We buy for a group of public technical colleges and transport repair workshops. They need a six-axis collaborative robot arm to load machine tools and stack parts beside staff.

1. Carry 18 kg in any pose, with the load's centre on the tool axis and up to 100 mm in front of the tool face. Reach 1300 mm from the base axis to the last joint's axis.
2. Return to a taught point within ±0.05 mm.
3. At light load, turn the base at 250°/s or more and every other joint at 170°/s or more.
4. Turn the base and the wrist joints at least 300° either way from zero. No cable may run outside the arm.
5. Weigh no more than 40 kg, so that two people can lift it.
6. Stand on our pedestals: a round top 220 mm across, six M8 threads on a 164 mm circle, and two 8 mm dowels on that circle at 30° and 210° from a thread.
7. Take tools to ISO 9409-1-50-4-M6, and feed them 24 V at 0.75 A from an 8-pin M8 socket.
8. Run from our controller cabinets: 48 V DC, 20 A continuous, 40 A for one second, and CAN, through one M23 hybrid connector.
9. Hold the load when the supply is cut. Stop when someone pushes against a link. Let an operator lead it by hand from a button near the tool, and show its state there, visible all round.
10. Meet IP54 against dust and coolant splash.
11. Let our fitters change any circuit board with hand tools and no soldering.
12. We expect to call off 400 a year under one framework contract. This is a middle-priced product; purchase price and repair cost both count in the award.

The designer's answer:

**What 18 kg asks of each joint**

The load weighs 18 × 9.81 = 177 N. I stack the wrist axes at 103 mm spacing, with the tool face 99 mm beyond the last offset. The load's centre can then lie √(103² + 199²) = 224 mm from the first wrist axis. Fully stretched, it lies 1421 mm from the shoulder axis.

The load alone gives 251 N m at the shoulder, 133 at the elbow and 40 at the first wrist joint. With estimated link masses these become about 373, 165 and 41 N m. The base axis is vertical and sees only acceleration, but its bearing takes the whole tilting moment.

**Dividing the reach**

The 1300 mm is made of 670 mm upper arm, 527 mm forearm and 103 mm wrist offset. Two equal links of 598.5 mm would lengthen the elbow's lever by 71.5 mm. The load alone then adds 13 N m and takes it to 178 N m, above the 168 N m that its drive gives.

A wrist whose three axes meet in one point would be simpler to program. Three identical offset joints give one housing and one drive at 1,200 a year, so I accept the offset.

**A drive in every joint**

Driving the elbow by belt from the shoulder would take about 1.9 kg of motor, gear and brake off the elbow. At 0.67 m that saves only 12 N m of 373. It would put a belt where the cables run, so each joint gets its own hollow drive.

Backlash rules out ordinary planetary gears: one arc minute at 1421 mm is 0.41 mm, against ±0.05. I use strain wave sets of sizes 40, 32 and 20 with frameless motors:

- Shoulder: 4.8 N m × 120 × 0.7 = 403 N m; the gear limits it to 382. Needed: 373.
- Elbow: 2.4 × 100 × 0.7 = 168 N m. Needed: 165.
- Wrists: 0.7 × 80 × 0.75 = 42 N m. Needed: 41.
- Base: the shoulder's motor at 80:1, rated 268 N m.

At 80:1 the shoulder would give only 268 N m. At 120:1 the base would turn at 200°/s at most, so the two share a size but not a ratio. The top speeds are 285, 200, 288 and 435°/s from base to wrists. Peak torques of 504, 756, 385 and 90 N m serve acceleration.

The supply gives 960 W. At full load and 70% gear efficiency, the shoulder could lift at 960 × 0.7 / 373 = 1.8 rad/s, or 103°/s, before motor losses. Top speed is therefore for light loads only.

**Bearings, brakes and angle sensing**

One crossed roller bearing carries each output. In the base, the 756 N m peak on an 85 mm pitch circle gives 2 × 756 / 0.085 = 17.8 kN. With about 0.5 kN of weight on top, that stays under the 27.7 kN rating. Its rings are one-piece and preloaded, so no clamp has to set the preload.

Spring brakes act on the motor shafts. Through the gears they hold 5 × 120 = 600 N m at the shoulder, 250 at the elbow and 64 at each wrist joint, all above the load.

Each joint has one encoder ring on the motor and one on the output. One count of an 18-bit output ring is 0.034 mm at the load, so the motor's ring, behind the gear ratio, does the fine positioning. The wind-up between the two rings, with motor current, shows a push on a link.

**Links that stay stiff and light**

The upper arm is a 105 × 5 mm tube of 6061-T6. At 373 N m its stress is only 10 MPa, so stiffness sets its size: the forearm's 75 × 4 mm tube would bend 3.5 times as far there. Both tubes are bonded on spigots, and dowels keep the joint axes parallel while the bond cures.

Apart from the foot and the forearm's screwed flange, the other links meet in spigots held by radial screws. Hardened pins in the spigot's end carry the torque. At the shoulder, six 4 mm pins on a 60 mm radius take 756 / (6 × 0.06) = 2.1 kN each at the peak.

The shoulder's output band is 42CrMo4, because the base's torque bends its 6.5 mm web to and fro. The elbow and wrist bands are 7075-T6.

**Making 400 a year**

The base, shoulder and elbow housings and the elbow adapter are sand cast in A356, then milled where they mate. This asks for cored hollows, generous fillets and blended branches. The wrist housing, at 1,200 a year, repays a gravity die. Pressure die casting would need dearer tools than these numbers carry.

Bands, shafts, holders, foot and tool parts are turned and then drilled or milled. The caps are moulded in PC-ABS and the seam rings in nitrile rubber. The 105 mm tube is no stock size and needs its own extrusion die.

Motors, gear sets, bearings, brakes, encoder rings and connectors are bought.

**Cables through turning joints**

Slip rings would turn without end, which nobody asks for, and they cost money and wear. Instead a short cable section crosses each joint through its hollow shaft. It is held on both sides and twists between.

Four AWG20 pairs and a CAN pair run to the elbow through 20 mm bores. Thinner wires pass the wrists' 11 mm bores behind an 8 A fuse. In two wrist joints the section lies in an open spiral, with 183 mm of free length. A full turn then twists it 360 / 0.183 = 1970° per metre, provided that the spiral lies free. Wrist 3's thin section has only 125 mm free and twists most, 2880° per metre.

**Keeping coolant out**

A 3 mm rubber ring closes each turning seam, with a lip pressed 0.4 mm against the moving face. Foam under each cap is squeezed from 1.5 to 1 mm. O-rings seal the foot cover and the light ring.

**Building it and opening it again**

Each joint is built on the bench: motor, brake and motor encoder ring first, then bearing and gear as one cartridge, then output encoder ring and board. The joints are joined from the foot outward, and each cable section is laid as its seam closes.

To change a drive board, a fitter removes a cap, unplugs the leads, frees the cable clamp and unscrews three motor lugs and the board. At the three larger joints he also cuts a cable tie. The tool board comes out with the tool plate; its leads are plugged too.

**Check against the request**

1. Payload: to be tested. By estimate the rated torques just suffice, with 373 of 382, 165 of 168 and 41 of 42 N m used. At the elbow, a gear efficiency of 68% in place of 70% would already fall short. Acceleration at full stretch draws on peak torque. Before release the links must be weighed, and gear efficiency and the motors' continuous torque measured in closed joints. If these fall short, the elbow and wrists need stronger motors, and the shoulder a lighter arm or a larger gear. Reach: met, 1300 mm.
2. Repeatability: to be tested.
3. Speed: met at light load; 285°/s at the base and 200°/s at the slowest other joint.
4. Travel: met by the joints, 360° either way, with all cables inside, but not in every pose. With the wrist folded back along the forearm, the tool face swings out 99 mm and the forearm's side is only 65 mm away, so wrist 2 must stop short there. This stays open: the buyer must be asked whether he needs 300° in that pose too, which would take a longer wrist offset. The controller limits travel; there are no hard stops. All the twisting cable sections need a life test.
5. Mass: met by estimate. I aimed at 32.5 kg; the pieces add up to about 35.4 kg, to be confirmed on the scale.
6. Pedestal: met. Six 9 mm holes for M8 and two 8 mm dowel holes, at 30° and 210°, lie on the 164 mm circle. The foot is 190 mm across, and its connector reaches 100 mm from the axis.
7. Tool face: met, with four M6 threads on a 50 mm circle, a 6 mm dowel hole and a 31.5 mm recess. The socket's 24 V supply is limited to 0.85 A, above the 0.75 A asked.
8. Supply: met for 48 V, CAN and the M23 connector. Keeping to 20 A, and to 40 A for one second, isn't shown: it needs a controller that plans moves within those currents. The buyer must confirm that his does, and that it takes up the braking energy.
9. Holding: met by calculation. The button and an unbroken ring of 32 LEDs are at the tool. Stopping on contact and leading by hand: to be tested with the controller.
10. IP54: to be tested.
11. Board change: met; no soldering.
12. Volume: the processes suit 400 a year. Price and repair cost: not costed; both must be worked out before we make an offer.

design.py (build123d, millimetres) builds the pieces and their assembly, and ends with product, the parts list, where each made piece names the folder of its shop programs. Its other words: bodies: what moves as one, the first standing still; joins: how the copies of a body hold; joints: a tree, each at 0 in the pose drawn; couples: gears, screws, belts and cables; order: each copy with the way it comes from, and how far; show: about six seconds of the product at work; stands: false if it is held, hung or bolted down; mounted: what a wall, door or bench holds; carries: the load of its use; yearly: how many are made in a year; spec: the ratings, loads, sizes and flows of such a product; drives: what moves each axis; tools: tool points with their payload; unit: two parts of one bought reducer or screw; harnesses: wires and cables with their ends, holds and runs, cut to length; tolerances: datums, sizes and fits that matter, by piece. Part 1 of 3:

FILE: design.py
"""Six-axis collaborative arm, 18 kg at 1300 mm: six hollow-shaft servo joints of three sizes in cast housings."""

import math
from collections import defaultdict, namedtuple
from functools import cache
from types import SimpleNamespace

from build123d import *


def table(**rows):
    """One set of named sizes for each column of the rows."""
    return [SimpleNamespace(**dict(zip(rows, column))) for column in zip(*rows.values())]


# ---------------------------------------------------------------- links and pose
UPPER_ARM = 670  # J2 to J3
FOREARM = 527  # J3 to J4
LEAN = 49.3  # upper arm, back from upright
RISE = 13.7  # forearm, above level
FOOT_TURN = 4
TOOL_TURN = -56

# ---------------------------------------------------------------- fits
LEAD = 0.5  # lead-in chamfer
EDGE = 0.3  # broken edge
SLIP = 0.04  # off a shaft that is pushed in by hand
FLAT_PLAY = 0.25  # off a motor shaft across its flats: the brake disc slides on them, and the wave generator is centred by its round seat alone
SPIGOT_PLAY = 0.08  # off a milled spigot
HOLDER_PLAY = 0.06  # off a bearing holder or carrier in the housing; the gear is run to centre it before its screws are tightened
PRESS = 0.01  # on the seats of bearings and wave generators: k5 on shafts, N6 in bores
RING_PRESS = 0.02  # on the seats of the encoder rings, which nothing else holds
PIN_PLAY = 0.02  # on a reamed hole that comes off its dowel
PIN_BED = 0.1  # on a hole in which a pin is bedded in glue
PIN_POSITION = 0.02  # zone of the dowel holes between tool plate and tool body
CLAMP_GAP = 0.06  # an output shaft's seat is faced this much shorter (+-0.02) than its own inner ring: the flange screws clamp the ring, and the web then lands on the shaft
NIP = 0.05  # a wrist's outer ring and its chosen shim stand this far out of the holder
SEAL_PRESS = 0.2  # on a shaft seal's rubber jacket
BUSH_PLAY = 0.1  # off a nylon lining that is bonded in
BOND = 0.05  # play for retaining compound
EPOXY = 0.3  # play of a bonded tube end
AIR = 0.5  # least gap between a turning and a standing face
CAST_FILLET = 2.5
DOWEL_ROOM = 0.8  # under a dowel's end
CORD, CORD_ROOM = 1.5, (2, 1.15)  # O-rings, and the width and depth of their seats
# Screws are class 12.9. They, the lock rings and the cam nuts go in with threadlocker; those of the plastic caps have a nylon patch instead. Neither is drawn
# The flange screws of the foot and the output bands are tightened crosswise: M6 to 12 N m, M5 to 8, M3 to 1.7
# The screwed spigots and flanges go together with flange sealant, which fills their play and closes their screw holes. It isn't drawn
# The castings are heat treated to T6 before they are machined, which their routes leave out

# ISO 4762 screws and their holes
Thread = namedtuple("Thread", "pitch clear head key counterbore")
METRIC = {2: Thread(0.4, 2.2, 3.8, 1.5, 4.2), 2.5: Thread(0.45, 2.8, 4.5, 2, 5), 3: Thread(0.5, 3.4, 5.5, 2.5, 6),
          4: Thread(0.7, 4.5, 7, 3, 7.5), 5: Thread(0.8, 5.5, 8.5, 4, 9), 6: Thread(1, 6.6, 10, 5, 10.5)}

# ---------------------------------------------------------------- joints
# A joint's z runs from the middle of its orange ring toward its cap, its x along the housing's branch.
RING_W = 3  # orange ring
RING_STRETCH = 1  # it is drawn as moulded, this much under its seat
LIP_T, LIP_ROOT, LIP_TIP, LIP_SQUEEZE = 1, 0.9, 2.3, 0.4  # its greased lip slants inward, between these distances from the outside
SEAM_SLOPE = 15  # the cap's seam rises toward the branch
TOP_SLOPE = 10  # and so does its top
GASKET_T, GASKET_GAP = 1.5, 1  # closed-cell foam under a cap, free and squeezed
STOP_WALL = 0.8  # collars round a cap's screws, which stand on the housing
FLANGE_Z = -1  # front of the bearing holder's flange, the orange ring's seat
GEAR_SCREWS = 12
BOSS_SCREWS = 8
DRIVE_PINS = 4  # coiled spring pins between those screws: they give to the holes' position errors, and carry the torque from the flexspline through the shaft's flange into the band
LAND = 1  # shoulder between two seats
LOCK_T, LOCK_W, LOCK_PITCH, LOCK_RELIEF, LOCK_UNDERCUT = 4, 8, 1, 1.5, 0.2  # threaded ring behind the output bearing
LOCK_PINS, LOCK_PIN = 12, 4  # holes for its pin socket, which tightens the large one to 250 N m and the medium one to 100
SEAM_PIN_L, SEAM_PIN_OUT = 16, 4  # dowels in a spigot's end: they carry the torque from the band into the next link
CLIP_PLAY = 0.1  # of a snap ring in its groove
WAVE_H, WAVE_SQUEEZE = 1, 0.6  # wave washer as fitted, and how much higher it is drawn
MAGNET_OVER = 0.5  # rotor beyond the stack at each end
ROTOR_RIM = 1
LUG_ANGLES, LUG_PLAY = (55, 115, 245, 305), 0.4  # feet of the carrier of brake and board
NOTCH_R = 4  # corners of the notch by which the bus passes board and carrier
BOSS_ROOM = 12  # cut in carrier and board for the cap's back screw
LEAD_NOTCH = (6, 3)  # for the brake's leads: width, depth in the carrier's skirt
TAIL_AT, TAIL_ROOM = 11.7, (8, 1.6)  # a Nano-Fit socket's tails lie this far behind its mouth, over a groove across the carrier: width, depth
SOCKET_PEG, SOCKET_PEG_AT = 1.7, (3.25, 2.5)  # holes for its two plastic pegs: behind its mouth, to each side
TERMINAL_PLAY, TERMINAL_PEG, LUG_T = 0.2, 1.4, 0.8  # a phase terminal's peg in the board, and the ring lug on it
READER_W, READER_T, READER_GAP = 5, 0.9, 0.4  # encoder chip
SCALE_T = 1.5  # rim of a motor's encoder ring, and threaded mouth of an output's
SCALE_SHIM = 0.5  # under each encoder ring, chosen from 0.1 to 0.9 by a depth gauge on the carrier's bosses: it sets the chips' gap to 0.05
SCALE_PULLER = 2.5  # two threads in the hub of a motor's encoder ring
GUARD_WALL, GUARD_L, GUARD_RIM, BUSH_L = 0.6, 5, 1, 4  # linings of the cable ways
CLAMP_RIM, CLAMP_GRIP, CLAMP_SQUEEZE = 0.7, (-4, -1.5), 0.3  # rubber clamp in a board's middle; it grips the bus between these heights
TIE_W, TIE_T, TIE_H, TIE_AXIS = 9.5, 1.5, 3.6, 5.5  # cable tie mount: width, foot, bridge, and the height of the bundle on it
TIE_ARM, TIE_SEAT, TIE_SCREW = 10, 2, (3, 6)  # its screw stands this far beside the bundle, on a seat so high
FOOT_TIE = (14.5, 35, 67.5)  # x, y and heading of the foot's
BASE_TIE, WRIST_TIE, ADAPTER_TIE = 22, 16, 12  # the others lie this far from the axis that the bus twists on
TIE_PAD_X, TIE_PAD_W = 38.5, 12  # cast flat for the one in a wrist's branch
PAD_T, PAD_GAP = 0.5, 0.4  # insulating sheet that leads a board's heat into its carrier: free, and squeezed to the height of the carrier's bosses
VOLTS = 48
PAYLOAD_KG = 18  # with its centre up to 100 from the tool face
ARM_AMPS, WRIST_AMPS, TOOL_AMPS = 20, 8, 1  # what the bus bears without end: to the elbow, to wrist 3, to the tool
ARM_BUS = (*["+48V"] * 4, "CAN_H", *["GND"] * 4, "CAN_L")  # pin by pin
WRIST_BUS = ("+48V", "GND", "CAN_H", "+48V", "GND", "CAN_L")
FUSED = "+48V_FUSED"  # the rail behind a board's fuse
TOOL_BUS = ("+48V", "GND", "CAN_H", "CAN_L")
INLET_PINS = ("+48V", "GND", "CAN_H", "+48V", "GND", "CAN_L")
TOOL_PORT = ("AI_1", "AI_2", "DI_1", "DI_2", "+24V", "DO_1", "DO_2", "GND")

LARGE, MEDIUM, SMALL = SIZES = table(
    name=("Large", "Medium", "Small"),
    kit=("Arm", "Arm", "Wrist"),  # the two larger joints share ball bearings, seal and encoders
    board=("Arm", "Elbow", "Wrist"),
    r=(70, 57.5, 37.5),  # barrel
    nose=(71.5, 60, 39),  # the barrel's outline reaches this far over the branch
    nose_r=(23, 22, 14),
    nose_y=(19, 13, 8),
    cap_h=(24, 20.5, 16.5),
    cap_round=((24, 18), (19, 15), (11, 10)),  # its edge, across and up
    cap_wall=(2.5, 2.5, 1.6),
    cap_screw=((3, 10), (3, 10), (2.5, 8)),
    cap_screw_r=((67, 64.5), (53.5, 53.5), (34.5, 33.5)),  # the two at the nose, the one at the back
    cap_screw_angle=(33, 36, 28),
    cap_seat=(4, 4, 3),
    cap_notch=(False, True, False),  # the back screw's well opens sideways, where its wall would be too thin to fill
    band_d=(138, 113, 73),
    link_d=(138, 111, 73),  # of what the band carries
    band_end=(30, 26, 17.5),  # seam to the next link, from the ring's middle
    radial_n=(12, 16, 3),
    radial_start=(15, 0, 0),
    radial_screw=((4, 8), (3, 6), (5, 8)),
    radial_head=(7.5, 5.8, 9),  # their counterbores
    radial_z=(-11, -10.5, -11),
    # output band and coupling
    spigot_d=(126, 103, 60),
    spigot_bore=(114, 93, 48),
    spigot_l=(24, 19, 11.5),
    web_z=(-31, -32, -5.5),
    web_sink=(6, 7, 0),
    recess_r=(4, 3, 6),  # corners of the recess round the bearing seat, where the web bends most
    groove_r=(1, 1, 1),  # and of the groove or socket for the spigot
    band_screw=((6, 12), (5, 16), (3, 12)),
    pilot=((30, 10), (26, 4), (15, 3)),
    pin=((6, 28), (5, 26), (3, 16)),  # shut in between blind holes
    seam_pin=(4, 3, 3),
    seam_pin_angles=((0, 60, 120, 180, 240, 330), (34, 79, 146, 214, 281, 349), (40, 150, 270)),  # uneven, so that a link goes on one way only
    # crossed roller bearing and its holder; both rings are in one piece, so its preload needs no clamp
    roller=((70, 100, 13), (50, 80, 13), (30, 55, 10)),
    roller_kn=(27.7, 20.9, 8.36),
    roller_z=(-20, -17, 1),
    roller_lap=(4, 3.5, 3),  # how far a shoulder covers a ring
    roller_shim=(None, None, (45, 55, 0.2)),  # behind the outer ring, chosen from 0.1 to 0.35
    lip_t=(4, 3.5, 2),
    holder_nose=(109, 87, 0),  # the larger bearings lie inside the band
    holder_end=(11, 10, 11.2),
    shoulder_t=(4, 4, 2),
    # strain wave cup set of the high-torque series, which has the standard series' sizes
    gear_size=(40, 32, 20),
    gear_d=(135, 110, 70),
    gear_w=(17, 14, 7.5),
    gear_pcd=(120, 100, 62),
    gear_screw=((6, 45), (5, 40), (3, 45)),
    gear_thread=(9, 7.5, 5.3),  # engaged in the housing
    cup_l=(45.6, 37.8, 28.8),
    cup_room=(104, 84, 52),
    boss_d=(64, 52, 32),
    boss_t=(8.5, 7, 4),
    boss_bore=(32, 26, 16),
    boss_pcd=(50, 40, 24),
    boss_screw=((6, 16), (5, 14), (3, 8)),
    # shafts, ball bearings and seal
    cable_bore=(20, 20, 11),
    guard_d=(20, 20, 12.5),  # a wrist's cable guard lies in a counterbore, so that the bus plug passes it
    inner_ball=((25, 42, 9), (25, 42, 9), (15, 24, 5)),
    motor_ball=((40, 52, 7), (40, 52, 7), (20, 27, 4)),
    washer=((35, 41.5, 0.5), (35, 41.5, 0.5), (19.5, 23.7, 0.3)),  # wave washer that preloads both
    waves=(4, 4, 3),
    clip=((53.5, 2.3, 1.5), (53.5, 2.3, 1.5), (28.2, 1.75, 1.2)),  # snap ring before the motor bearing: groove, width, thickness
    clip_edge=(1.5, 1.5, 1),
    seal=((42, 52, 4), (42, 52, 4), (22, 28, 4)),
    land_d=(49, 49, 25),
    hub_d=(60, 59, 32),
    puller=((4, 56), (4, 52), (3, 32)),  # two threads in the wave generator, and their distance
    cam_hub=((38, 35), (38, 35), (19, 17.5)),  # seat of the wave generator, across its flats
    nut_thread=((34, 1), (34, 1), (18, 0.5)),  # the cam nut clamps wave generator and motor bearing against the shaft's shoulder
    nut=((41.5, 4), (41.5, 4), (23.5, 3)),
    nut_sink=(3, 3, 0),  # in the wave generator
    nut_slot=((4, 1), (4, 1), (2.5, 1)),  # for a pronged socket: width, depth
    motor_bore=(25, 25, 15),
    light_holes=((12, 57), (7, 52), None),  # diameter and circle of the holes that lighten the rotor seat
    # frameless motor
    stator_d=(115, 100, 60),
    stack=(28, 15, 14),
    stack_z=(56.5, 56.5, 49.5),
    winding=(6.5, 6, 4.5),
    stator_rim=(2.8, 2.5, 1.8),
    winding_room=(111, 97, 57.4),
    gap_d=(87, 75, 43),
    rotor_bore=(72, 62, 33),
    slots=(24, 24, 18),
    poles=(28, 28, 20),
    motor_nm=(4.8, 2.4, 0.7),
    motor_peak=(9, 5.5, 1.5),  # at the current that the drive board gives
    motor_rpm=(4300, 5100, 6200),  # without load at 48 V: above the joints' top speeds, so the windings never give more than the rail
    efficiency=(0.7, 0.7, 0.75),
    # spring brake
    brake_nm=(5, 2.5, 0.8),
    brake_d=(96, 80, 48),
    brake_l=(16, 15, 10.5),
    brake_leaf=(2.5, 2.5, 1.5),  # counter plate, disc, armature and ears each
    brake_hub=((42, 39), (42, 39), (22, 20)),  # shaft, across its flats
    ear_screw=((3, 6), (3, 6), (2, 4)),
    ear_angles=((32, 165, 300), (32, 165, 300), (20, 165, 300)),
    # carrier of brake and board
    carrier_t=(4, 4, 3),
    lug_z=(88.5, 78, 64),
    lug_r=(63, 53, 33),
    lug_w=(8, 6, 6),
    lug_t=(3, 3, 2.5),
    lug_screw=((4, 10), (2.5, 8), (2.5, 8)),
    pad_end=(None, 24, 12),  # the heat pad ends at this x, short of the sockets' tails
    lead_way=(47.5, 40, 24.6),  # board and carrier's top end at this y, and the motor's leads rise beside them
    # nonius encoders
    motor_ring=((30, 46, 4), (30, 46, 4), (19, 33, 2.5)),  # bore, hub, seat length
    motor_puller=(37, 37, 25),  # distance of its two threads
    motor_face=((41, 55.5), (41, 55.5), (30, 44.5)),  # bore and outside of its two tracks
    output_ring=((22, 34, 5, 3), (22, 34, 5, 3), (13, 29, 4, 2.5)),  # bore, outside, length, seat length
    output_puller=((21, 0.5), (21, 0.5), (14, 0.5)),  # thread in its mouth
    scale_shims=((30, 42), (30, 42), (19, 26)),  # outside: output, motor
    scales=(((32, 1.5), (64, 1.28)), ((32, 1.5), (64, 1.28)), ((32, 1.28), (32, 2))),  # pole pairs and pole width: output, motor
    reader_r=((13.5, 24.3), (13.5, 24.3), (11.2, 18.4)),  # between the tracks
    reader_angle=(180, 180, 270),  # of the motor's chip, away from the heavy currents
    # drive board
    board_d=(112, 96, 60),
    board_hole=(19, 11, 11),  # the bus plug passes it
    notch=((45, 26), (37, 26), (26, 14)),  # its floor, its width
    shaft_socket=((25, 0, 180), (21, 0, 180), (12.5, -7.2, 150)),  # x, y and heading of the bus sockets' mouths
    branch_socket=((14, -29, 0), (8, -26, 0), (22.4, 4.2, -80)),
    brake_socket=((-14, -49), (-14, -40), (-7, -24)),
    sensor_socket=((-23, 37), (-23, 30), (-15.1, 18.5)),
    board_tie=(45, 40, None),  # heading of the tie mount under the board's last screw
    phase_y=(51, 43, 26),  # row in which the motor's leads leave the windings
    phase_pitch=(12, 12, 7.8),
    sensor_lead=((-18, 49.5), (-20, 41.5), (-10.5, 25.3)),  # where the thermistor's do
    terminal_y=(26, 18.5, 11),  # row of the screw terminals for the motor's leads
    terminal=((6, 3, 4.1), (6, 3, 4.1), (4.5, 2, 3)),  # diameter, height, peg
    terminal_screw=((3, 5), (3, 5), (2, 4)),
    post_r=(52, 44.2, 26.3),  # of the screws of board and brake
    post_angles=((50, 140, 280, 324), (50, 140, 280, 321), (54, 144, 280)),
    post_d=(6, 6, 4.5),  # bosses on which the board lies
    post_screw=((3, 8), (3, 8), (2, 6)),
    # wiring
    buses=((ARM_BUS, ARM_BUS), (WRIST_BUS, ARM_BUS), (WRIST_BUS, WRIST_BUS)),  # through the shaft, through the branch
    motor_lead=("AWG10", "AWG12", "AWG18"),
    lug_mm2=(5.5, 5.5, 1.25),  # short bare ring lugs, 5.5-S3 and 1.25-2
    motor_amps=(35, 22, 7.7),  # at the joint's rated torque
    motor_lead_l=(33, 33, 22),
    sensor_lead_l=(30, 28, 20),
    brake_lead_l=(19, 20, 14),
    brake_amps=(0.3, 0.25, 0.15),  # to pull in; half of that holds it, at a quarter of the heat
)
TOOL_SOCKET = (0, -8, 90)  # on a wrist's board; the last one feeds the tool by it
BOARD_T = 1.6

ARM_CLAMP, WRIST_CLAMP, TOOL_CLAMP = CLAMPS = table(  # one for each size of bus
    name=("Arm", "Wrist", "Tool"),
    hole=(LARGE.board_hole, SMALL.board_hole, SMALL.board_hole),
    bundle=(4.8, 2.9, 2.1),
    nose_up=(True, False, False),  # which leaves the thick bus a longer stretch to twist in
)

for j in SIZES:  # stations along the axis
    j.pitch_d = j.gear_size * 2.54
    j.roller_end = j.roller_z + j.roller[2]
    j.flange_z = j.roller_z + CLAMP_GAP
    j.cup_z = j.roller_end + j.shoulder_t
    j.pin_out = (j.pin[1] - j.cup_z + j.roller_z) / 2
    j.gear_end = j.cup_z + j.cup_l
    j.gear_z = j.gear_end - j.gear_w
    j.gear_head_z = j.gear_end + j.gear_thread - j.gear_screw[1]
    j.cam_flats_z = j.gear_end - 2
    j.nut_end = j.gear_z + j.nut_sink
    j.nut_z = j.nut_end - j.nut[1]
    j.cam_seat_z = j.nut_end + 2 * j.nut_thread[1]
    j.washer_z = j.nut_z - WAVE_H
    j.inner_ball_z = j.washer_z - j.inner_ball[2]
    j.bulkhead_z = j.gear_end + AIR
    j.clip_z = j.bulkhead_z + j.clip_edge
    j.motor_ball_z = j.clip_z + j.clip[2] + CLIP_PLAY
    j.motor_ball_end = j.motor_ball_z + j.motor_ball[2]
    j.seal_z = j.motor_ball_end + LAND
    j.hub_end = j.seal_z + j.seal[2]
    j.floor_z = j.stack_z - j.winding - AIR
    j.stack_end = j.stack_z + j.stack
    j.rotor_end = j.stack_end + MAGNET_OVER
    j.rear_d = j.stator_d + 1
    j.brake_z = j.rotor_end + ROTOR_RIM + AIR
    j.brake_end = j.brake_z + j.brake_l
    j.carrier_end = j.brake_end + j.carrier_t
    j.board_z = j.carrier_end + PAD_GAP
    j.board_top = j.board_z + BOARD_T
    j.scale_z = j.board_z - READER_T - READER_GAP
    j.output_ring_z = j.scale_z - j.output_ring[2]
    j.tube_end = j.output_ring_z + j.output_ring[3]
    j.tube_step = j.output_ring_z - SCALE_SHIM
    j.shaft_end = j.tube_step - AIR
    j.motor_ring_z = j.shaft_end - j.motor_ring[2]
    j.flats_end = j.motor_ring_z - SCALE_SHIM
    j.carrier_bore = j.motor_face[1] + 2 * AIR
    j.radial_seat = j.band_d / 2 - j.radial_screw[0]
    j.recess_z = j.roller_z - j.lip_t - AIR
    j.groove_z = j.spigot_l - j.band_end + AIR
    j.lock_d = j.roller[1] + 2
    j.lock_end = FLANGE_Z + LOCK_T
    j.relief_z = j.roller_end + EDGE - LOCK_RELIEF

BASE, SHOULDER, ELBOW, WRIST = HOUSINGS = table(
    name=("Base", "Shoulder", "Elbow", "Wrist"),
    size=(LARGE, LARGE, MEDIUM, SMALL),
    seam_z=(132, 100, 98.5, 72),
    branch_z=(76, 59, 60, 46),
    face_x=(72, 76, 65, 39.5),
    blend=(8, 12, 12, 5),
    bonded=(False, True, True, False),  # into the upper arm tube; the others are screwed into a band
    radial_n=(12, 0, 0, 6),
    lift=(18, 0, 0, 0),  # the drive lies this much deeper in the housing
    window=((13, 122), (13, 93.5), (13, 94.5), (16, 61.5)),  # cable hole from branch to cap, which the bus plug passes: diameter, height
    window_run=(9, 9, 9, 0),  # it is drawn out sideways by this
    riser=(None, (66, 12, 12), None, (35.5, 8, 8)),  # groove from a window that lies beside the motor up to the seam: its floor, round ends and run
    ratio=(80, 120, 100, 80),  # the base is geared for speed, the shoulder for the load at full reach
    gear_nm=((268, 675), (382, 802), (178, 433), (44, 96)),  # rated, peak
    top_rpm=(3800, 4000, 4800, 5800),  # at light load
)
CHANNEL_W, CHANNEL_X = 18, 61.5  # cable channel in the base housing, behind the shoulder's band

# ---------------------------------------------------------------- arm tubes and elbow adapter
UPPER_D = 105
UPPER_WALL, UPPER_LAP, UPPER_SPIGOT_BORE = 5, 40, 84
UPPER_EPOXY = 1  # play in the bore, which is extruded to 0.5: two dowels at each end centre it, and the bond fills the rest
UPPER_L = UPPER_ARM - SHOULDER.face_x - ELBOW.face_x
TUBE_DOWEL, TUBE_DOWEL_AT = (3, 8), [side * (UPPER_D - UPPER_WALL) / 2 for side in (1, -1)]
TUBE_DOWEL_PLAY = (PIN_PLAY, PIN_BED)  # in the tube: one hole locates, and the other takes up the error of their distance
FORE_D = 75
FORE_WALL, FORE_LAP, FORE_BORE = 4, 30, 54
FORE_PILOT = (58, 3)
FORE_DOWEL = (2, 6)
ADAPTER_DOME_Z = -61
ADAPTER_NECK_Z = -76
ADAPTER_FACE = 57
ADAPTER_BLEND = 6
ADAPTER_WALL, ADAPTER_PAD, ADAPTER_NECK_BORE, ADAPTER_RIM = 6, 14, 48, 8
ADAPTER_FLOOR_Z = -106  # flat in the dome, for a tie mount
ROOT_L = 66  # slotted end of the forearm
ROOT_FLANGE = 13
ROOT_SCREWS, ROOT_SCREW, ROOT_PCD = 12, (4, 20), 67
SLOT_L, SLOT_W, SLOT_FLOOR, SLOT_CORNER = 48, 10.4, 29.7, 1.6
FORE_DOWEL_ANGLE = 180 / ROOT_SCREWS  # between two slots of the root, and beside a screw of the collar
COLLAR_L = SMALL.band_end - RING_W / 2
COLLAR_GROOVE = (2.5, 0.6)  # beside the tube: width, depth
Mark = namedtuple("Mark", "angle z length width deep")  # an engraved zero mark
BAND_MARK, COLLAR_MARK, TOOL_MARK = Mark(97, -3, 6, 1.5, 0.4), Mark(27, -8.5, 11, 3, 0.4), Mark(-44, -24.5, 10, 1, 0.4)
FORE_L = FOREARM - ADAPTER_FACE - ROOT_L - COLLAR_L - WRIST.face_x

for h in HOUSINGS:
    h.branch_d = UPPER_D if h.bonded else h.size.link_d
    h.spigot_d = UPPER_D - 2 * UPPER_WALL - UPPER_EPOXY if h.bonded else h.size.spigot_d - SPIGOT_PLAY
    h.spigot_bore = UPPER_SPIGOT_BORE if h.bonded else h.size.spigot_bore
    h.tip_x = h.face_x + (UPPER_LAP if h.bonded else h.size.spigot_l)
    h.pocket_d = h.spigot_bore - (5 if h is BASE else 0)
    h.web_x = h.face_x + h.size.band_end + h.size.web_z - AIR
    h.bush_x = (h.riser[0] if h.riser else h.size.rear_d / 2) - AIR

# ---------------------------------------------------------------- foot
FOOT_H = 46  # floor to the middle of the first ring
FOOT_D, FOOT_RIM, FOOT_BEVEL = 190, 11, 3
FOOT_FLARE, FOOT_NECK_Z = (76, 26), 39  # a point of the hollow flare; where it ends
FOOT_BOLTS, FOOT_PCD, FOOT_HOLE = 6, 164, 9  # for M8
FOOT_POCKET, FOOT_SEAT = 19, 16
FOOT_DOWEL, FOOT_DOWEL_ANGLES = (8, 9), (30, 210)
FOOT_ROOM, FOOT_CEILING, FOOT_TOP = 112, 31, 50
FOOT_COVE = 3  # corner of that room's ceiling, which the arm's tilt bends to and fro
FOOT_SCREW = (6, 20)
COVER_D, COVER_T, COVER_SINK, COVER_PCD, COVER_SCREW = 134, 3, 3.2, 123, (3, 8)
COVER_SEAL = 114  # bore of its O-ring, which lies inside the screws
INLET_Z, INLET_Y, INLET_THREAD, INLET_SPOT, INLET_TAIL = 17, 70, (20, 1.5), 30, 12  # receptacle at the back

# ---------------------------------------------------------------- tool end, in the last joint's z; x is the tool port's side
TOOL_BODY_Z, LIGHT_Z, TOOL_FACE_Z = -37, -45, -53
TOOL_RADIAL_START = 104
TOOL_SIDE_Z, TOOL_SPOT_R = -28, 35.5
OVAL_L, OVAL_W, OVAL_FLOOR, OVAL_Z = 33, 13, 32, -27
LIGHT_D = 74
LIGHT_PLAY = 0.1  # at each end
PORT_THREAD, PORT_SPOT, PORT_TAIL = (8, 1), 10.5, 12
BUTTON_THREAD, BUTTON_SPOT, BUTTON_TAIL = (12, 0.75), 14.5, 12
ISO_D, ISO_PCD, ISO_M, ISO_THREAD, ISO_RECESS, ISO_DOWEL, ISO_DEPTH = 63, 50, 6, 9, 31.5, 6, 6.2  # ISO 9409-1-50-4-M6
TOOL_BORE, NECK_D, NECK_IN = 42, 58, 1.5
TOOL_FLOOR_Z, LIGHT_SLOT = -44, 12  # the board's four spokes reach through the neck to its rim
TOOL_BOARD_D, LEDS, LED_R = 66, 32, 31.2  # the rim lies inside the light ring, and carries an unbroken row of side-looking LEDs
LIGHT_SEAL, LIGHT_COLLAR = 67, 0.9  # bore of the ring's upper O-ring, and height of the body's collar inside it
PLATE_SCREW, PLATE_SCREW_ANGLE, PLATE_SINK = (4, 20), 22.5, 4.5
PLATE_DOWEL, PLATE_DOWEL_ANGLES = (3, 8), (67.5, 157.5, 247.5)
TOOL_POST_R, TOOL_POST_H, TOOL_POST_SCREW, TOOL_SOCKET_X = 19.5, 3, (2, 8), 16
TOOL_BUS_SOCKET = (0, 9.5, -90)  # x, y and heading
TOOL_TIE_Y, TIE_SLOT, TIE_SLOT_X = -2.5, (4, 1.5), 2  # the tie of the bus goes through two slots in the board


# ================================================================ helpers
def polar(r, angle):
    return r * math.cos(math.radians(angle)), r * math.sin(math.radians(angle))


def around(n, start=0):
    return [start + 360 * k / n for k in range(n)]


def tan(angle):
    return math.tan(math.radians(angle))


def corners(profile):
    """A half section's points (r, z). A third number chamfers that corner; "arc" marks the middle of an arc."""
    points = []
    for before, p, after in zip(profile[-1:] + profile[:-1], profile, profile[1:] + profile[:1]):
        if len(p) == 2 or p[2] == "arc":
            points.append(p)
            continue
        for q in (before, after):
            share = p[2] / math.dist(p[:2], q[:2])
            points.append((p[0] + (q[0] - p[0]) * share, p[1] + (q[1] - p[1]) * share))
    return points


def section(profile):
    """The sketch of a half section, to revolve about Z."""
    points = corners(profile)
    with BuildSketch(Plane.XZ) as half:
        with BuildLine():
            for a, b, c in zip(points, points[1:] + points[:1], points[2:] + points[:2]):
                if len(b) == 3:
                    ThreePointArc(a, b[:2], c)
                elif len(a) == 2:
                    Line(a, b)
        make_face()
    return half.sketch


def cove(r, z, radius, ways, rise=None):
    """A round inside corner of a half section, from the face at z to the wall at r, on these sides of them. With a rise it meets the wall so high, at a slant."""
    sweep = math.degrees(math.acos(1 - (rise or radius) / radius))
    reach = polar(radius, sweep)[1]
    start, middle, end = ((r + ways[0] * (reach - across), z + ways[1] * (radius - along)) for along, across in (polar(radius, a) for a in (0, sweep / 2, sweep)))
    return [start, (*middle, "arc"), end]


def sleeve(bore, d, z0, z1, edge=None):
    """The half section of a plain ring."""
    return [(r, z, edge) if edge else (r, z) for r, z in ((bore / 2, z0), (d / 2, z0), (d / 2, z1), (bore / 2, z1))]


def trough(bore, d, mouth, floor, r):
    """The half section of a groove in a face, with round corners at its floor."""
    with BuildSketch(Plane.XZ) as half:
        with Locations(((bore + d) / 4, (mouth + floor) / 2)):
            Rectangle((d - bore) / 2, abs(mouth - floor))
        fillet(half.vertices().group_by(Axis.Y)[floor > mouth], r)
    return half.sketch


def spot(place, *point):
    return tuple((place * Pos(*point)).position)


def way(place, *direction):
    return tuple((place * Pos(*direction)).position - place.position)


# A hole: its mouth, the way in, diameter and full depth; thread (size, pitch, depth); head (diameter, depth of a counterbore)
Bore = namedtuple("Bore", "at way d depth thread head reamed through", defaults=(None, None, False, False))
UP, DOWN = (0, 0, 1), (0, 0, -1)
FLIP = Rot(180, 0, 0)


def tapped(at, way, m, engaged):
    """A blind thread that runs two pitches past the screw, in a hole two pitches deeper."""
    p = METRIC[m].pitch
    return Bore(at, way, round(m - p, 2), engaged + 3.6 * p, (m, p, engaged + 1.8 * p))


def tapped_through(at, way, m, depth, pitch=None, head=None):
    p = pitch or METRIC[m].pitch
    return Bore(at, way, round(m - p, 1), depth, (m, p, depth), head, through=True)


def clearance(at, way, m, depth, sink=0):
    return Bore(at, way, METRIC[m].clear, depth, head=(METRIC[m].counterbore, sink) if sink else None, through=True)


def tie_hole(place):
    """For the screw of a tie mount at that place."""
    return tapped(spot(place, 0, -TIE_ARM, 0), way(place, *DOWN), TIE_SCREW[0], TIE_SCREW[1] - TIE_SEAT)


def radial(r, angle, z):
    """Mouth and way of a hole toward the Z axis."""
    return (*polar(r, angle), z), (*polar(-1, angle), 0)


@cache
def hole_shape(d, depth, thread, head, point):
    steps = [s for s in (head, thread and (thread[0], thread[2])) if s]
    if not steps or steps[-1][1] < depth:
        steps.append((d, depth))
    tops = [0] + [deep for _, deep in steps]
    wall = [p for (across, deep), top in zip(steps, tops) for p in ((across / 2, top), (across / 2, deep))]
    with BuildPart() as tool:
        revolve(section([(0, 0), *wall, (0, depth + point * 0.3 * d)]), Axis.Z)
    return tool.part


def drill(holes):
    """Cuts the holes in the part that is being built."""
    add([Plane(b.at, z_dir=b.way).location * hole_shape(b.d, b.depth, b.thread, b.head, not b.through) for b in holes], mode=Mode.SUBTRACT)


def engrave(mark, r):
    """Cuts a zero mark in the round face of the part that is being built."""
    with BuildSketch(Plane((*polar(r - mark.deep, mark.angle), mark.z), x_dir=UP, z_dir=(*polar(1, mark.angle), 0))) as slot:
        SlotOverall(mark.length, mark.width)
    extrude(slot.sketch, amount=2 * mark.deep, mode=Mode.SUBTRACT)


# ================================================================ housings and caps
def seam_plane(z):
    return Plane((0, 0, z), x_dir=(1, 0, tan(SEAM_SLOPE)), z_dir=(-tan(SEAM_SLOPE), 0, 1))


def branch_plane(z, x=0):
    """Square to the branch: its x runs along the barrel, its z out of the branch."""
    return Plane((x, 0, z), x_dir=(0, 0, 1), z_dir=(1, 0, 0))


def nosed_outline(j):
    """The barrel's section at the cap: a circle drawn out over the branch."""
    x = j.nose - j.nose_r
    leave = math.degrees(math.atan2(j.nose_y, x) + math.acos((j.r - j.nose_r) / math.hypot(x, j.nose_y)))
    with BuildSketch() as outline:
        with BuildLine():
            back = CenterArc((0, 0), j.r, leave, 360 - 2 * leave)
            left = CenterArc((x, j.nose_y), j.nose_r, 0, leave)
            right = CenterArc((x, -j.nose_y), j.nose_r, -leave, leave)
            Line(left @ 1, back @ 0)
            Line(back @ 1, right @ 0)
            Line(right @ 1, left @ 0)
        make_face()
    return outline.sketch


def nosed_radius(j, angle):
    """How far that outline lies from the axis at an angle."""
    def tangent(a):
        c, s = polar(1, a)
        return max(j.r, (j.nose - j.nose_r) * c + j.nose_y * abs(s) + j.nose_r)
    return min(tangent(angle + a) / math.cos(math.radians(a)) for a in range(-30, 31))


def tee(h):
    """Barrel and branch with their blend, running on past the three faces."""
    j, past = h.size, 30
    with BuildPart() as body:
        with BuildSketch(Plane((0, 0, -past), x_dir=(-1, 0, 0), z_dir=UP)):
            Circle(j.r)
        extrude(amount=h.branch_z + past)
        extrude(Pos(0, 0, h.branch_z) * nosed_outline(j), amount=h.branch_d / 2 + past, dir=UP)
        with BuildSketch(Plane((0, 0, h.branch_z), x_dir=DOWN, z_dir=(1, 0, 0))):
            Circle(h.branch_d / 2)
        extrude(amount=h.face_x + past)
        fillet(crotch(body.edges(), h.branch_z, h.branch_d, h.face_x), h.blend)
    return body.part


def crotch(edges, z, d, face_x):
    """The edges along which a branch meets its barrel."""
    return [e for e in edges if all(abs(math.hypot(p.Y, p.Z - z) - d / 2) < 0.001 and p.X < face_x for p in (e @ 0.1, e @ 0.5, e @ 0.9))]


def face_off(plane):
    """Removes all that lies above the plane from the part that is being built."""
    with Locations(plane):
        Box(500, 500, 200, align=(Align.CENTER, Align.CENTER, Align.MIN), mode=Mode.SUBTRACT)


def housing_room(h):
    """The bores of a housing from front to rear: gear, snap ring and motor bearing, which are cut in one set-up; then seal, windings, stator, carrier."""
    j, front = h.size, RING_W / 2 - h.lift
    gear, ball, seal, stator = j.gear_d / 2 + SLIP / 2, (j.motor_ball[1] - PRESS) / 2, j.seal[1] / 2, (j.stator_d + BOND) / 2
    return [(0, front), (gear + LEAD, front), (gear, front + LEAD), (gear, j.gear_end), (j.cup_room / 2, j.gear_end), (j.cup_room / 2, j.bulkhead_z),
            (ball, j.bulkhead_z, EDGE), (ball, j.clip_z), (j.clip[0] / 2, j.clip_z), (j.clip[0] / 2, j.motor_ball_z), (ball, j.motor_ball_z), (ball, j.motor_ball_end),
            (j.land_d / 2, j.motor_ball_end), (j.land_d / 2, j.seal_z), (seal, j.seal_z), (seal, j.hub_end, EDGE), (j.hub_d / 2, j.hub_end), (j.hub_d / 2, j.floor_z),
            (j.winding_room / 2, j.floor_z), (j.winding_room / 2, j.stack_z), (stator, j.stack_z), (stator, j.stack_end, EDGE), (j.rear_d / 2, j.stack_end),
            (j.rear_d / 2, h.seam_z + j.r), (0, h.seam_z + j.r)]


def branch_pocket(h, to_x):
    """The cored hollow of the branch, down to the barrel's wall."""
    with BuildPart() as pocket:
        with BuildSketch(branch_plane(h.branch_z)):
            Circle(h.pocket_d / 2)
        extrude(amount=to_x)
        Cylinder(h.size.r, 4 * h.seam_z, rotation=(0, 0, 180), mode=Mode.SUBTRACT)
        fillet([e for e in pocket.edges() if e.geom_type not in (GeomType.LINE, GeomType.CIRCLE)], CAST_FILLET)
        if h is WRIST:
            add(tie_pad(h), mode=Mode.SUBTRACT)
    return pocket.part


def tie_pad(h):
    """A cast flat on the barrel's wall, which runs up into the branch's wall in a fillet."""
    with BuildPart() as dish:
        with BuildSketch(branch_plane(h.branch_z, TIE_PAD_X)):
            Circle(h.pocket_d / 2 + EDGE)
        extrude(amount=TIE_PAD_W)
        fillet(dish.edges().sort_by(Axis.X)[0], CAST_FILLET)
    with BuildPart() as pad:
        with BuildSketch(Plane(branch_tie(h)).offset(CAST_FILLET)):
            SlotCenterToCenter(2 * TIE_ARM, TIE_W + AIR, rotation=90)
        extrude(amount=-TIE_PAD_W - CAST_FILLET, taper=-20)
        add(dish.part, mode=Mode.SUBTRACT)
    return pad.part


def branch_tie(h):
    """Place of the tie mount in the branch."""
    if h is BASE:
        return branch_plane(h.branch_z + BASE_TIE, CHANNEL_X).location
    return branch_plane(h.branch_z, TIE_PAD_X).location * Pos(0, WRIST_TIE)


def window_outline(h, inset=0.0):
    d = h.window[0] - 2 * inset
    with BuildSketch() as outline:
        if h.window_run:
            SlotCenterToCenter(h.window_run, d, rotation=90)
        else:
            Circle(d / 2)
    return outline.sketch


def lug_outline(j, play=0.0):
    with BuildSketch() as outline:
        for angle in LUG_ANGLES:
            with Locations(polar(0.75 * j.lug_r, angle)):
                SlotCenterToCenter(j.lug_r / 2, j.lug_w - play, rotation=angle)
    return outline.sketch


def cap_spots(j):
    nose, back = j.cap_screw_r
    return [polar(nose, j.cap_screw_angle), polar(back, 180), polar(nose, -j.cap_screw_angle)]


def spigot_holes(j, n, start):
    """Radial threads of a spigot, in the frame of the band that takes it."""
    return [tapped_through(*radial(j.spigot_d / 2, a, j.radial_z), j.radial_screw[0], (j.spigot_d - j.spigot_bore) / 2 + AIR) for a in around(n, start)]


def seam_pin_spots(j, start=0):
    return [polar((j.spigot_d + j.spigot_bore) / 4, start + a) for a in j.seam_pin_angles]


def spigot_pin_holes(j, start=0):
    """In a spigot's end, in the same frame."""
    return [Bore((x, y, j.spigot_l - j.band_end), DOWN, j.seam_pin + PIN_BED, SEAM_PIN_L - SEAM_PIN_OUT + DOWEL_ROOM, reamed=True) for x, y in seam_pin_spots(j, start)]


def housing_holes(h):
    j, over = h.size, 1
    holes = [tapped((*polar(j.gear_pcd / 2, a), h.lift + j.gear_end), UP, j.gear_screw[0], j.gear_thread) for a in gear_angles()]
    holes += [tapped((*polar(j.lug_r, a), h.lift + j.lug_z), DOWN, j.lug_screw[0], j.lug_screw[1] - j.lug_t) for a in LUG_ANGLES]
    holes += [tapped((x, y, h.seam_z + x * tan(SEAM_SLOPE) + over), DOWN, j.cap_screw[0], j.cap_screw[1] - j.cap_seat - GASKET_GAP + over) for x, y in cap_spots(j)]
    if h.bonded:
        return holes + [Bore((h.face_x, 0, h.branch_z + z), (-1, 0, 0), TUBE_DOWEL[0], TUBE_DOWEL[1] / 2 + DOWEL_ROOM, reamed=True) for z in TUBE_DOWEL_AT]
    tie = tie_hole(branch_tie(h))
    holes.append(tapped_through(tie.at, tie.way, TIE_SCREW[0], TIE_SCREW[1]) if h is BASE else tie)
    band = branch_plane(h.branch_z, h.face_x + j.band_end)
    coupling = spigot_holes(j, h.radial_n, j.radial_start) + spigot_pin_holes(j)
    return holes + [b._replace(at=tuple(band.from_local_coords(b.at)), way=tuple(band.from_local_coords(b.way) - band.origin)) for b in coupling]


def gear_angles():
    return around(GEAR_SCREWS, 180 / GEAR_SCREWS)


def make_housing(h):
    j = h.size
    with BuildPart() as housing:
        add(tee(h))
        face_off(Plane((0, 0, RING_W / 2), z_dir=DOWN))
        face_off(branch_plane(h.branch_z, h.face_x))
        face_off(seam_plane(h.seam_z))
        with BuildSketch(branch_plane(h.branch_z, h.face_x)):
            Circle(h.spigot_d / 2)
        extrude(amount=h.tip_x - h.face_x)
        chamfer(housing.faces().sort_by(Axis.X)[-1].edges(), LEAD)
        add(branch_pocket(h, h.tip_x), mode=Mode.SUBTRACT)
        revolve(Pos(0, 0, h.lift) * section(housing_room(h)), Axis.Z, mode=Mode.SUBTRACT)
        extrude(Pos(0, 0, h.lift + j.lug_z) * lug_outline(j), amount=j.r, dir=UP, mode=Mode.SUBTRACT)
        if h.riser:
            floor, d, run = h.riser
            with BuildSketch(Plane((floor - d / 2, 0, h.window[1]))):
                SlotCenterToCenter(run, d, rotation=90)
            extrude(amount=j.r, mode=Mode.SUBTRACT)
        extrude(branch_plane(h.window[1]) * window_outline(h), amount=h.tip_x, dir=(1, 0, 0), mode=Mode.SUBTRACT)
        if h is BASE:
            with BuildSketch(branch_plane(h.branch_z, h.web_x)):
                Circle(h.spigot_bore / 2)
            extrude(amount=j.r, mode=Mode.SUBTRACT)
            with BuildSketch(branch_plane((h.branch_z + h.window[1]) / 2, CHANNEL_X)):
                SlotCenterToCenter(h.window[1] - h.branch_z, CHANNEL_W)
            with BuildSketch(Plane(branch_tie(h))):
                with Locations((0, -TIE_ARM / 2)):
                    SlotCenterToCenter(TIE_ARM, TIE_PAD_W, rotation=90)
            extrude(amount=j.r, mode=Mode.SUBTRACT)
        drill(housing_holes(h))
    return housing.part


def dome(j, wall=0.0):
    """The cap's outer body, or what lies a wall inside it; z = 0 is the middle of its seam."""
    height, (across, up), draft, n = j.cap_h - wall, (r - wall for r in j.cap_round), tan(2.5), 36
    rows = [(0, -1 if wall else 0), (0, (height - up) / 2)]
    rows += [(across * (1 - math.cos(math.radians(a))), height - up + up * math.sin(math.radians(a))) for a in (2, 16, 30, 44, 58, 72, 86)]
    wires = []
    for inset, z in rows:
        share = z / height
        slope = tan(SEAM_SLOPE) + (tan(TOP_SLOPE) - tan(SEAM_SLOPE)) * share
        spots = [polar(j.r + (nosed_radius(j, a) - j.r) * (1 - share ** 2) - wall - inset - z * draft, a) for a in around(n, 90)]
        wires.append(Wire([Edge.make_spline([(x, y, z + x * slope) for x, y in spots], periodic=True, parameters=list(range(n + 1)))]))
    return Solid.make_loft(wires)


def cap_boss_r(j):
    return METRIC[j.cap_screw[0]].counterbore / 2 + 1.2


def cap_stop_r(j):
    return METRIC[j.cap_screw[0]].clear / 2 + STOP_WALL


def cap_stops(j):
    """Three collars reach through the gasket: they set its squeeze, and the screws clamp through them."""
    with BuildPart() as stop:
        revolve(section([(0, -3), (cap_stop_r(j) - 0.1, -3), (cap_stop_r(j), 2), (0, 2)]), Axis.Z)
        split(bisect_by=seam_plane(0).offset(-GASKET_GAP))
    return [Pos(x, y, x * tan(SEAM_SLOPE)) * stop.part for x, y in cap_spots(j)]


def cap_room(j):
    """The hollow of the cap, round its three screw bosses."""
    with BuildPart() as room:
        add(dome(j, j.cap_wall))
        with Locations(*[(x, y, x * tan(SEAM_SLOPE) - 4) for x, y in cap_spots(j)]):
            Cone(cap_boss_r(j), cap_boss_r(j) + 2 * j.cap_h * tan(1), 2 * j.cap_h, align=(Align.CENTER, Align.CENTER, Align.MIN), mode=Mode.SUBTRACT)
    return room.part


def cap_wells(j):
    """The screws' holes and the wells of their heads."""
    m, high = METRIC[j.cap_screw[0]], 1.5 * j.cap_h
    with BuildPart() as well:
        revolve(section([(0, -3), (m.clear / 2, -3), (m.clear / 2 + 0.1, j.cap_seat), (m.counterbore / 2, j.cap_seat), (m.counterbore / 2 + high * tan(0.6), high), (0, high)]), Axis.Z)
    with BuildPart() as notch:
        revolve(section([(0, -3), (m.clear / 2, -3), (m.clear / 2 + 0.1, j.cap_seat), (0, j.cap_seat)]), Axis.Z)
        with BuildSketch(Plane((-m.counterbore / 2, 0, j.cap_seat))):
            SlotCenterToCenter(m.counterbore, m.counterbore)
        extrude(amount=high - j.cap_seat, taper=-0.6)
    return [Pos(x, y, x * tan(SEAM_SLOPE)) * (notch if j.cap_notch and x < 0 else well).part for x, y in cap_spots(j)]


def make_cap(j):
    with BuildPart() as cap:
        add(dome(j))
        add(cap_room(j), mode=Mode.SUBTRACT)
        add(cap_stops(j))
        add(cap_wells(j), mode=Mode.SUBTRACT)
    return cap.part

def make_cap_gasket(j):
    stretch = math.hypot(1, tan(SEAM_SLOPE))
    spots = [(x * stretch, y) for x, y in cap_spots(j)]

    def rim(inset):
        points = [(x * stretch, y) for x, y in (polar(nosed_radius(j, a) - inset, a) for a in around(24))]
        with BuildSketch() as face:
            with BuildLine():
                for k in range(0, len(points), 2):
                    ThreePointArc(points[k - 2], points[k - 1], points[k])
            make_face()
        return face.sketch

    with BuildSketch() as opening:
        add(rim(j.cap_wall + EDGE))
        with Locations(*spots):
            Circle(cap_boss_r(j) + EDGE, mode=Mode.SUBTRACT)
    with BuildPart() as gasket:
        extrude(rim(0), amount=GASKET_T, dir=UP)
        extrude(opening.sketch, amount=GASKET_T, dir=UP, mode=Mode.SUBTRACT)
        with Locations(*spots):
            Hole(cap_stop_r(j) + 0.2)
    return gasket.part


def seam_ring_profile(j):
    """It lies against the housing. Its lip wipes the output band, and has room behind it to bend into."""
    bore, w = (j.gear_d - RING_STRETCH) / 2, RING_W / 2
    root, tip, face, edge = j.r - LIP_ROOT, j.r - LIP_TIP, EDGE - w, -w - LIP_SQUEEZE
    return [(bore, EDGE), (root, EDGE), (root, face + LIP_T), (tip, edge + LIP_T), (tip, edge), (root, face), (j.r, face, EDGE), (j.r, w, EDGE), (bore, w)]


def make_seam_ring(j):
    with BuildPart() as ring:
        revolve(section(seam_ring_profile(j)), Axis.Z)
    return ring.part


# ================================================================ made parts of a drive, in the joint's frame
def band_profile(j):
    """As turned. The two larger bands get their recess and their groove on the mill."""
    r, front, end, pilot = j.band_d / 2, -RING_W / 2, -j.band_end, j.pilot[0] / 2
    bore, rim = [(pilot, j.roller_z, LEAD), (pilot, j.web_z, 1)], [(r, end, LEAD), (r, front, EDGE)]
    if j.holder_nose:
        web, well = j.spigot_bore / 2 - AIR, j.holder_nose / 2 + AIR
        return bore + [(web, j.web_z, LEAD), (web, end)] + rim + [(well, front, LEAD), (well, j.roller_z)]
    socket = cove(j.spigot_d / 2, j.web_z, j.groove_r, (-1, -1)) + [(j.spigot_d / 2, end, LEAD)]
    return bore + socket + rim + cove(clamp_r(j), front, j.recess_r, (1, 1), j.roller_z - front)


def clamp_r(j):
    """Edge of the shoulders that clamp the output bearing's inner ring."""
    return j.roller[0] / 2 + j.roller_lap


def pin_holes(j, z, way, depth, through=False):
    return [Bore((*polar(j.boss_pcd / 2, a), z), way, j.pin[0], depth, reamed=True, through=through) for a in around(DRIVE_PINS, 180 / BOSS_SCREWS)]


def web_holes(j, z, seat_z, sink=0):
    """Screws and pins between an output shaft and what it carries."""
    holes = [clearance((*polar(j.boss_pcd / 2, a), z), UP, j.band_screw[0], seat_z - z, sink) for a in around(BOSS_SCREWS)]
    return holes + pin_holes(j, seat_z, DOWN, j.pin_out + DOWEL_ROOM)


def socket_holes(j, n, r):
    """For the radial screws, which keep the spigot in its socket."""
    m = j.radial_screw[0]
    return [Bore(*radial(r, a, j.radial_z), m + 0.3, r - j.spigot_d / 2 + AIR, head=(j.radial_head, r - j.radial_seat), through=True) for a in around(n, j.radial_start)]


def band_pin_holes(j):
    return [Bore((x, y, j.groove_z), UP, j.seam_pin + PIN_PLAY, -RING_W / 2 - j.groove_z, reamed=True, through=True) for x, y in seam_pin_spots(j)]


def recess_section(j):
    """Room for the output bearing's outer ring and the holder's lip."""
    return trough(2 * clamp_r(j), j.holder_nose + 2 * AIR, j.roller_z, j.recess_z, j.recess_r)


def make_output_band(j):
    with BuildPart() as band:
        revolve(section(band_profile(j)), Axis.Z)
        if j.holder_nose:
            revolve(recess_section(j), Axis.Z, mode=Mode.SUBTRACT)
            revolve(trough(j.spigot_bore - 2 * AIR, j.spigot_d, -j.band_end, j.groove_z, j.groove_r), Axis.Z, mode=Mode.SUBTRACT)
            chamfer(band.edges().filter_by(GeomType.CIRCLE).filter_by(lambda e: math.isclose(2 * e.radius, j.spigot_d)).sort_by(Axis.Z)[0], LEAD)
        drill(web_holes(j, j.web_z, j.roller_z, j.web_sink) + socket_holes(j, j.radial_n, j.band_d / 2) + band_pin_holes(j))
        if j is SMALL:
            engrave(BAND_MARK, j.band_d / 2)
    return band.part


def holder_profile(j):
    r, seat, front = (j.gear_d - HOLDER_PLAY) / 2, (j.roller[1] - PRESS) / 2, j.roller_z - j.lip_t
    lip = [(seat, j.roller_z), (seat - j.roller_lap, j.roller_z), (seat - j.roller_lap, front, EDGE)]
    if not j.holder_nose:
        return lip + [(r, front, EDGE), (r, j.holder_end - NIP, LEAD), (seat, j.holder_end - NIP, EDGE)]
    thread, nose = j.lock_d / 2, j.holder_nose / 2  # the nose keeps its wall well into the flange
    return lip + [(nose, front, j.recess_r - 2 * AIR), (nose, FLANGE_Z, LEAD), (r, FLANGE_Z), (r, j.holder_end, LEAD), (j.cup_room / 2, j.holder_end, LEAD),
                  (j.cup_room / 2, j.lock_end + 1), (thread, j.lock_end), (thread, j.relief_z + LOCK_RELIEF), (thread + LOCK_UNDERCUT, j.relief_z + LOCK_RELIEF),
                  (thread + LOCK_UNDERCUT, j.relief_z), (seat, j.relief_z)]


def holder_holes(j):
    return [clearance((*polar(j.gear_pcd / 2, a), FLANGE_Z), UP, j.gear_screw[0], j.holder_end - FLANGE_Z, j.gear_head_z - FLANGE_Z) for a in gear_angles()]


def make_bearing_holder(j):
    with BuildPart() as holder:
        revolve(section(holder_profile(j)), Axis.Z)
        drill(holder_holes(j))
    return holder.part


def lock_ring_profile(j):
    """It bears on the outer ring's edge, and stands clear of the bearing's seal."""
    r, land, top = j.lock_d / 2, j.roller[1] / 2 - j.roller_lap, j.roller_end + LOCK_T
    return [(r - LOCK_W, j.roller_end + AIR), (land - AIR, j.roller_end + AIR), (land, j.roller_end), (r, j.roller_end, EDGE), (r, top, EDGE), (r - LOCK_W, top, EDGE)]


def lock_ring_holes(j):
    return [Bore((*polar((j.lock_d - LOCK_W - LOCK_PITCH) / 2, a), j.roller_end + LOCK_T), DOWN, LOCK_PIN, LOCK_T, through=True) for a in around(LOCK_PINS)]


def make_lock_ring(j):
    with BuildPart() as ring:
        revolve(section(lock_ring_profile(j)), Axis.Z)
        drill(lock_ring_holes(j))
    return ring.part


def spacer_profile(j):
    """In a wrist it has a lip that clamps the output bearing's outer ring."""
    ring = sleeve(j.cup_room, j.gear_d - 0.1, j.holder_end, j.gear_z, EDGE)
    if j.holder_nose:
        return ring
    lip = j.roller[1] / 2 - j.roller_lap
    return ring[1:] + [(j.cup_room / 2, j.cup_z + AIR), (lip, j.cup_z - AIR), (lip, j.holder_end, EDGE)]


def spacer_holes(j):
    return [clearance((*polar(j.gear_pcd / 2, a), j.gear_z), DOWN, j.gear_screw[0], j.gear_z - j.holder_end) for a in gear_angles()]


def make_gear_spacer(j):
    with BuildPart() as spacer:
        revolve(section(spacer_profile(j)), Axis.Z)
        drill(spacer_holes(j))
    return spacer.part


def output_shaft_profile(j):
    bore, pilot, body, boss = j.cable_bore / 2, (j.pilot[0] - SLIP) / 2, (j.roller[0] + PRESS) / 2, (j.boss_bore - SLIP) / 2
    ball, ring, front = (j.inner_ball[0] + PRESS) / 2, (j.output_ring[0] + RING_PRESS) / 2, j.roller_z - j.pilot[1]
    return [(bore, front), (pilot, front, LEAD), (pilot, j.flange_z), (body, j.flange_z, LEAD), (body, j.roller_end), (clamp_r(j), j.roller_end), (clamp_r(j), j.cup_z, EDGE),
            (boss, j.cup_z), (boss, j.inner_ball_z), (ball, j.inner_ball_z), (ball, j.washer_z), (ball - LEAD, j.washer_z + LEAD), (ball - LEAD, j.tube_step),
            (ring, j.tube_step), (ring, j.tube_end, EDGE), (bore, j.tube_end)]


def output_shaft_holes(j):
    holes = [tapped_through((*polar(j.boss_pcd / 2, a), j.flange_z), UP, j.boss_screw[0], j.cup_z - j.flange_z) for a in around(BOSS_SCREWS)]
    return holes + pin_holes(j, j.flange_z, UP, j.cup_z - j.flange_z, through=True)


def make_output_shaft(j):  # flange and cable tube in one
    with BuildPart() as shaft:
        revolve(section(output_shaft_profile(j)), Axis.Z)
        if j.guard_d > j.cable_bore:
            with Locations((0, 0, j.roller_z - j.pilot[1])):
                Cylinder(j.guard_d / 2, 2 * (GUARD_L + EDGE), mode=Mode.SUBTRACT)
        drill(output_shaft_holes(j))
    return shaft.part


def motor_shaft_profile(j):
    """The cam nut's thread, then the seats of wave generator, bearing, seal, rotor, brake disc and encoder ring."""
    nose, cam, ball, ring = j.nut_thread[0] / 2, (j.cam_hub[0] + PRESS) / 2, (j.motor_ball[0] + PRESS) / 2, (j.motor_ring[0] + RING_PRESS) / 2
    bore, seal, seat, rim, hub = j.motor_bore / 2, j.seal[0] / 2, (j.rotor_bore - BOND) / 2, j.rotor_bore / 2 + ROTOR_RIM, (j.brake_hub[0] - SLIP) / 2
    return [(bore, j.nut_z), (nose, j.nut_z, LEAD), (nose, j.cam_seat_z), (cam, j.cam_seat_z + LEAD), (cam, j.motor_ball_z),
            (ball, j.motor_ball_z + LEAD), (ball, j.motor_ball_end), (seal, j.motor_ball_end, EDGE),
            (seal, j.hub_end + 1), (seat, j.hub_end + 1, LEAD), (seat, j.rotor_end), (rim, j.rotor_end), (rim, j.rotor_end + ROTOR_RIM), (hub, j.rotor_end + ROTOR_RIM),
            (hub, j.flats_end, LEAD), (ring, j.flats_end), (ring, j.shaft_end, EDGE), (bore, j.shaft_end)]


def motor_shaft_holes(j):
    if not j.light_holes:
        return []
    top = j.rotor_end + ROTOR_RIM
    return [Bore((*polar(j.light_holes[1] / 2, a), top), DOWN, j.light_holes[0], top - j.hub_end - 1, through=True) for a in around(10)]


def make_motor_shaft(j):
    with BuildPart() as shaft:
        revolve(section(motor_shaft_profile(j)), Axis.Z)
        for (d, across), z, length in ((j.brake_hub, j.brake_z, j.brake_l), (j.cam_hub, j.cam_flats_z, j.washer_z - j.cam_flats_z)):  # flats drive the brake disc, and lock the clamped wave generator
            with BuildSketch(Plane.XY.offset(z)):
                Circle(d)
                Rectangle(2 * d, across - FLAT_PLAY, mode=Mode.SUBTRACT)
            extrude(amount=length, mode=Mode.SUBTRACT)
        if j.light_holes:
            drill(motor_shaft_holes(j))
    return shaft.part


def make_cam_nut(j):
    with BuildPart() as nut:
        revolve(section(sleeve(j.nut_thread[0], j.nut[0], 0, j.nut[1], EDGE)), Axis.Z)
        with BuildSketch():
            Rectangle(2 * j.nut[0], j.nut_slot[0])
            Rectangle(j.nut_slot[0], 2 * j.nut[0])
        extrude(amount=j.nut_slot[1], mode=Mode.SUBTRACT)
    return nut.part


def post_spots(j):
    return [polar(j.post_r, a) for a in j.post_angles]


def ear_spots(j):
    return [polar(j.post_r, a) for a in j.ear_angles]


Reader = namedtuple("Reader", "r angle pole")


def readers(j):
    """Two chips face each other across the output's ring: the mean of their angles is free of the ring's shift as the bearing tilts.
    The third reads the motor's. Each is turned so that its Hall rows lie along the tracks."""
    (output_r, motor_r), ((_, output_pole), (_, motor_pole)) = j.reader_r, j.scales
    return [Reader(output_r, 180, output_pole), Reader(output_r, 0, output_pole), Reader(motor_r, j.reader_angle, motor_pole)]


def terminal_spots(j):
    return [(k * j.phase_pitch, j.terminal_y) for k in (-1, 0, 1)]


def nano_fit_mouths(j):
    """These sockets go through the board. Their tails are clipped to 1.2 and their plastic pegs flush after soldering."""
    return [Pos(x, y) * Rot(0, 0, heading) for (x, y, heading), pins in zip((j.shaft_socket, j.branch_socket), j.buses) if pins is WRIST_BUS]


def tail_angles(j):
    return [math.degrees(math.atan2(y, x)) for x, y, _ in (spot(mouth, -TAIL_AT, 0) for mouth in nano_fit_mouths(j))]


def bus_notch(j):
    floor, width = j.notch
    with BuildSketch() as notch:
        with Locations((floor, 0)):
            RectangleRounded(j.r, width, NOTCH_R, align=(Align.MIN, Align.CENTER))
    return notch.sketch


def carrier_profile(j):
    """As turned; the flange is milled away between the lugs, and the top between the bosses."""
    bore, room, skirt, flange = j.carrier_bore / 2, j.winding_room / 2, (j.rear_d - HOLDER_PLAY) / 2, j.lug_r + j.lug_w / 2
    return [(bore, j.brake_end, EDGE), (room, j.brake_end), (room, j.lug_z, LEAD), (flange, j.lug_z), (flange, j.lug_z + j.lug_t), (skirt, j.lug_z + j.lug_t),
            (skirt, j.board_z, LEAD + PAD_GAP), (bore, j.board_z, EDGE + PAD_GAP)]


def carrier_holes(j):
    holes = [tapped_through((x, y, j.board_z), DOWN, j.post_screw[0], j.board_z - j.brake_end) for x, y in post_spots(j) + ear_spots(j)]
    return holes + [clearance((*polar(j.lug_r, a), j.lug_z), UP, j.lug_screw[0], j.lug_t) for a in LUG_ANGLES]


def lead_way(j):
    with BuildSketch() as side:
        with Locations((0, j.lead_way)):
            Rectangle(2 * j.r, j.r, align=(Align.CENTER, Align.MIN))
    return side.sketch


def make_drive_carrier(j):
    """The brake hangs under its top and the board lies on its bosses. Its skirt goes into the housing with thermal paste, and takes the heat of both there."""
    with BuildPart() as carrier:
        revolve(section(carrier_profile(j)), Axis.Z)
        with BuildSketch(Plane.XY.offset(j.lug_z)):
            Circle(j.r)
            add(lug_outline(j, LUG_PLAY), mode=Mode.SUBTRACT)
        extrude(amount=j.lug_t + AIR, mode=Mode.SUBTRACT)
        with BuildSketch(Plane.XY.offset(j.carrier_end)):
            Circle(j.r)
            with Locations(*post_spots(j)):
                Circle(j.post_d / 2, mode=Mode.SUBTRACT)
        extrude(amount=PAD_GAP, mode=Mode.SUBTRACT)
        for angle in tail_angles(j):
            with Locations((*polar(j.r / 2, angle), j.carrier_end)):
                Box(j.r, TAIL_ROOM[0], 2 * TAIL_ROOM[1], rotation=(0, 0, angle), mode=Mode.SUBTRACT)
        extrude(Pos(0, 0, j.brake_end - AIR) * lead_way(j), amount=j.brake_l, dir=UP, mode=Mode.SUBTRACT)
        with BuildSketch():
            add(bus_notch(j))
            with Locations(cap_spots(j)[1]):
                Circle(BOSS_ROOM / 2)
        extrude(amount=j.carrier_end, mode=Mode.SUBTRACT)
        with BuildSketch(Plane((j.brake_socket[0], brake_side(j) - j.r / 2, j.brake_end - LEAD_NOTCH[1]))):
            SlotOverall(j.r, LEAD_NOTCH[0], rotation=90)
        extrude(amount=j.brake_l, mode=Mode.SUBTRACT)
        drill(carrier_holes(j))
    return carrier.part


def brake_side(j):
    """The y at which the leads leave the brake."""
    return -math.sqrt(j.brake_d ** 2 / 4 - j.brake_socket[0] ** 2)


def board_outline(j, bore):
    with BuildSketch() as outline:
        Circle(j.board_d / 2)
        Circle(bore / 2, mode=Mode.SUBTRACT)
        add([bus_notch(j), lead_way(j)], mode=Mode.SUBTRACT)
        with Locations(cap_spots(j)[1]):
            Circle(BOSS_ROOM / 2, mode=Mode.SUBTRACT)
        with Locations(*post_spots(j)):
            Circle(j.post_screw[0] / 2 + 0.1, mode=Mode.SUBTRACT)
    return outline.sketch
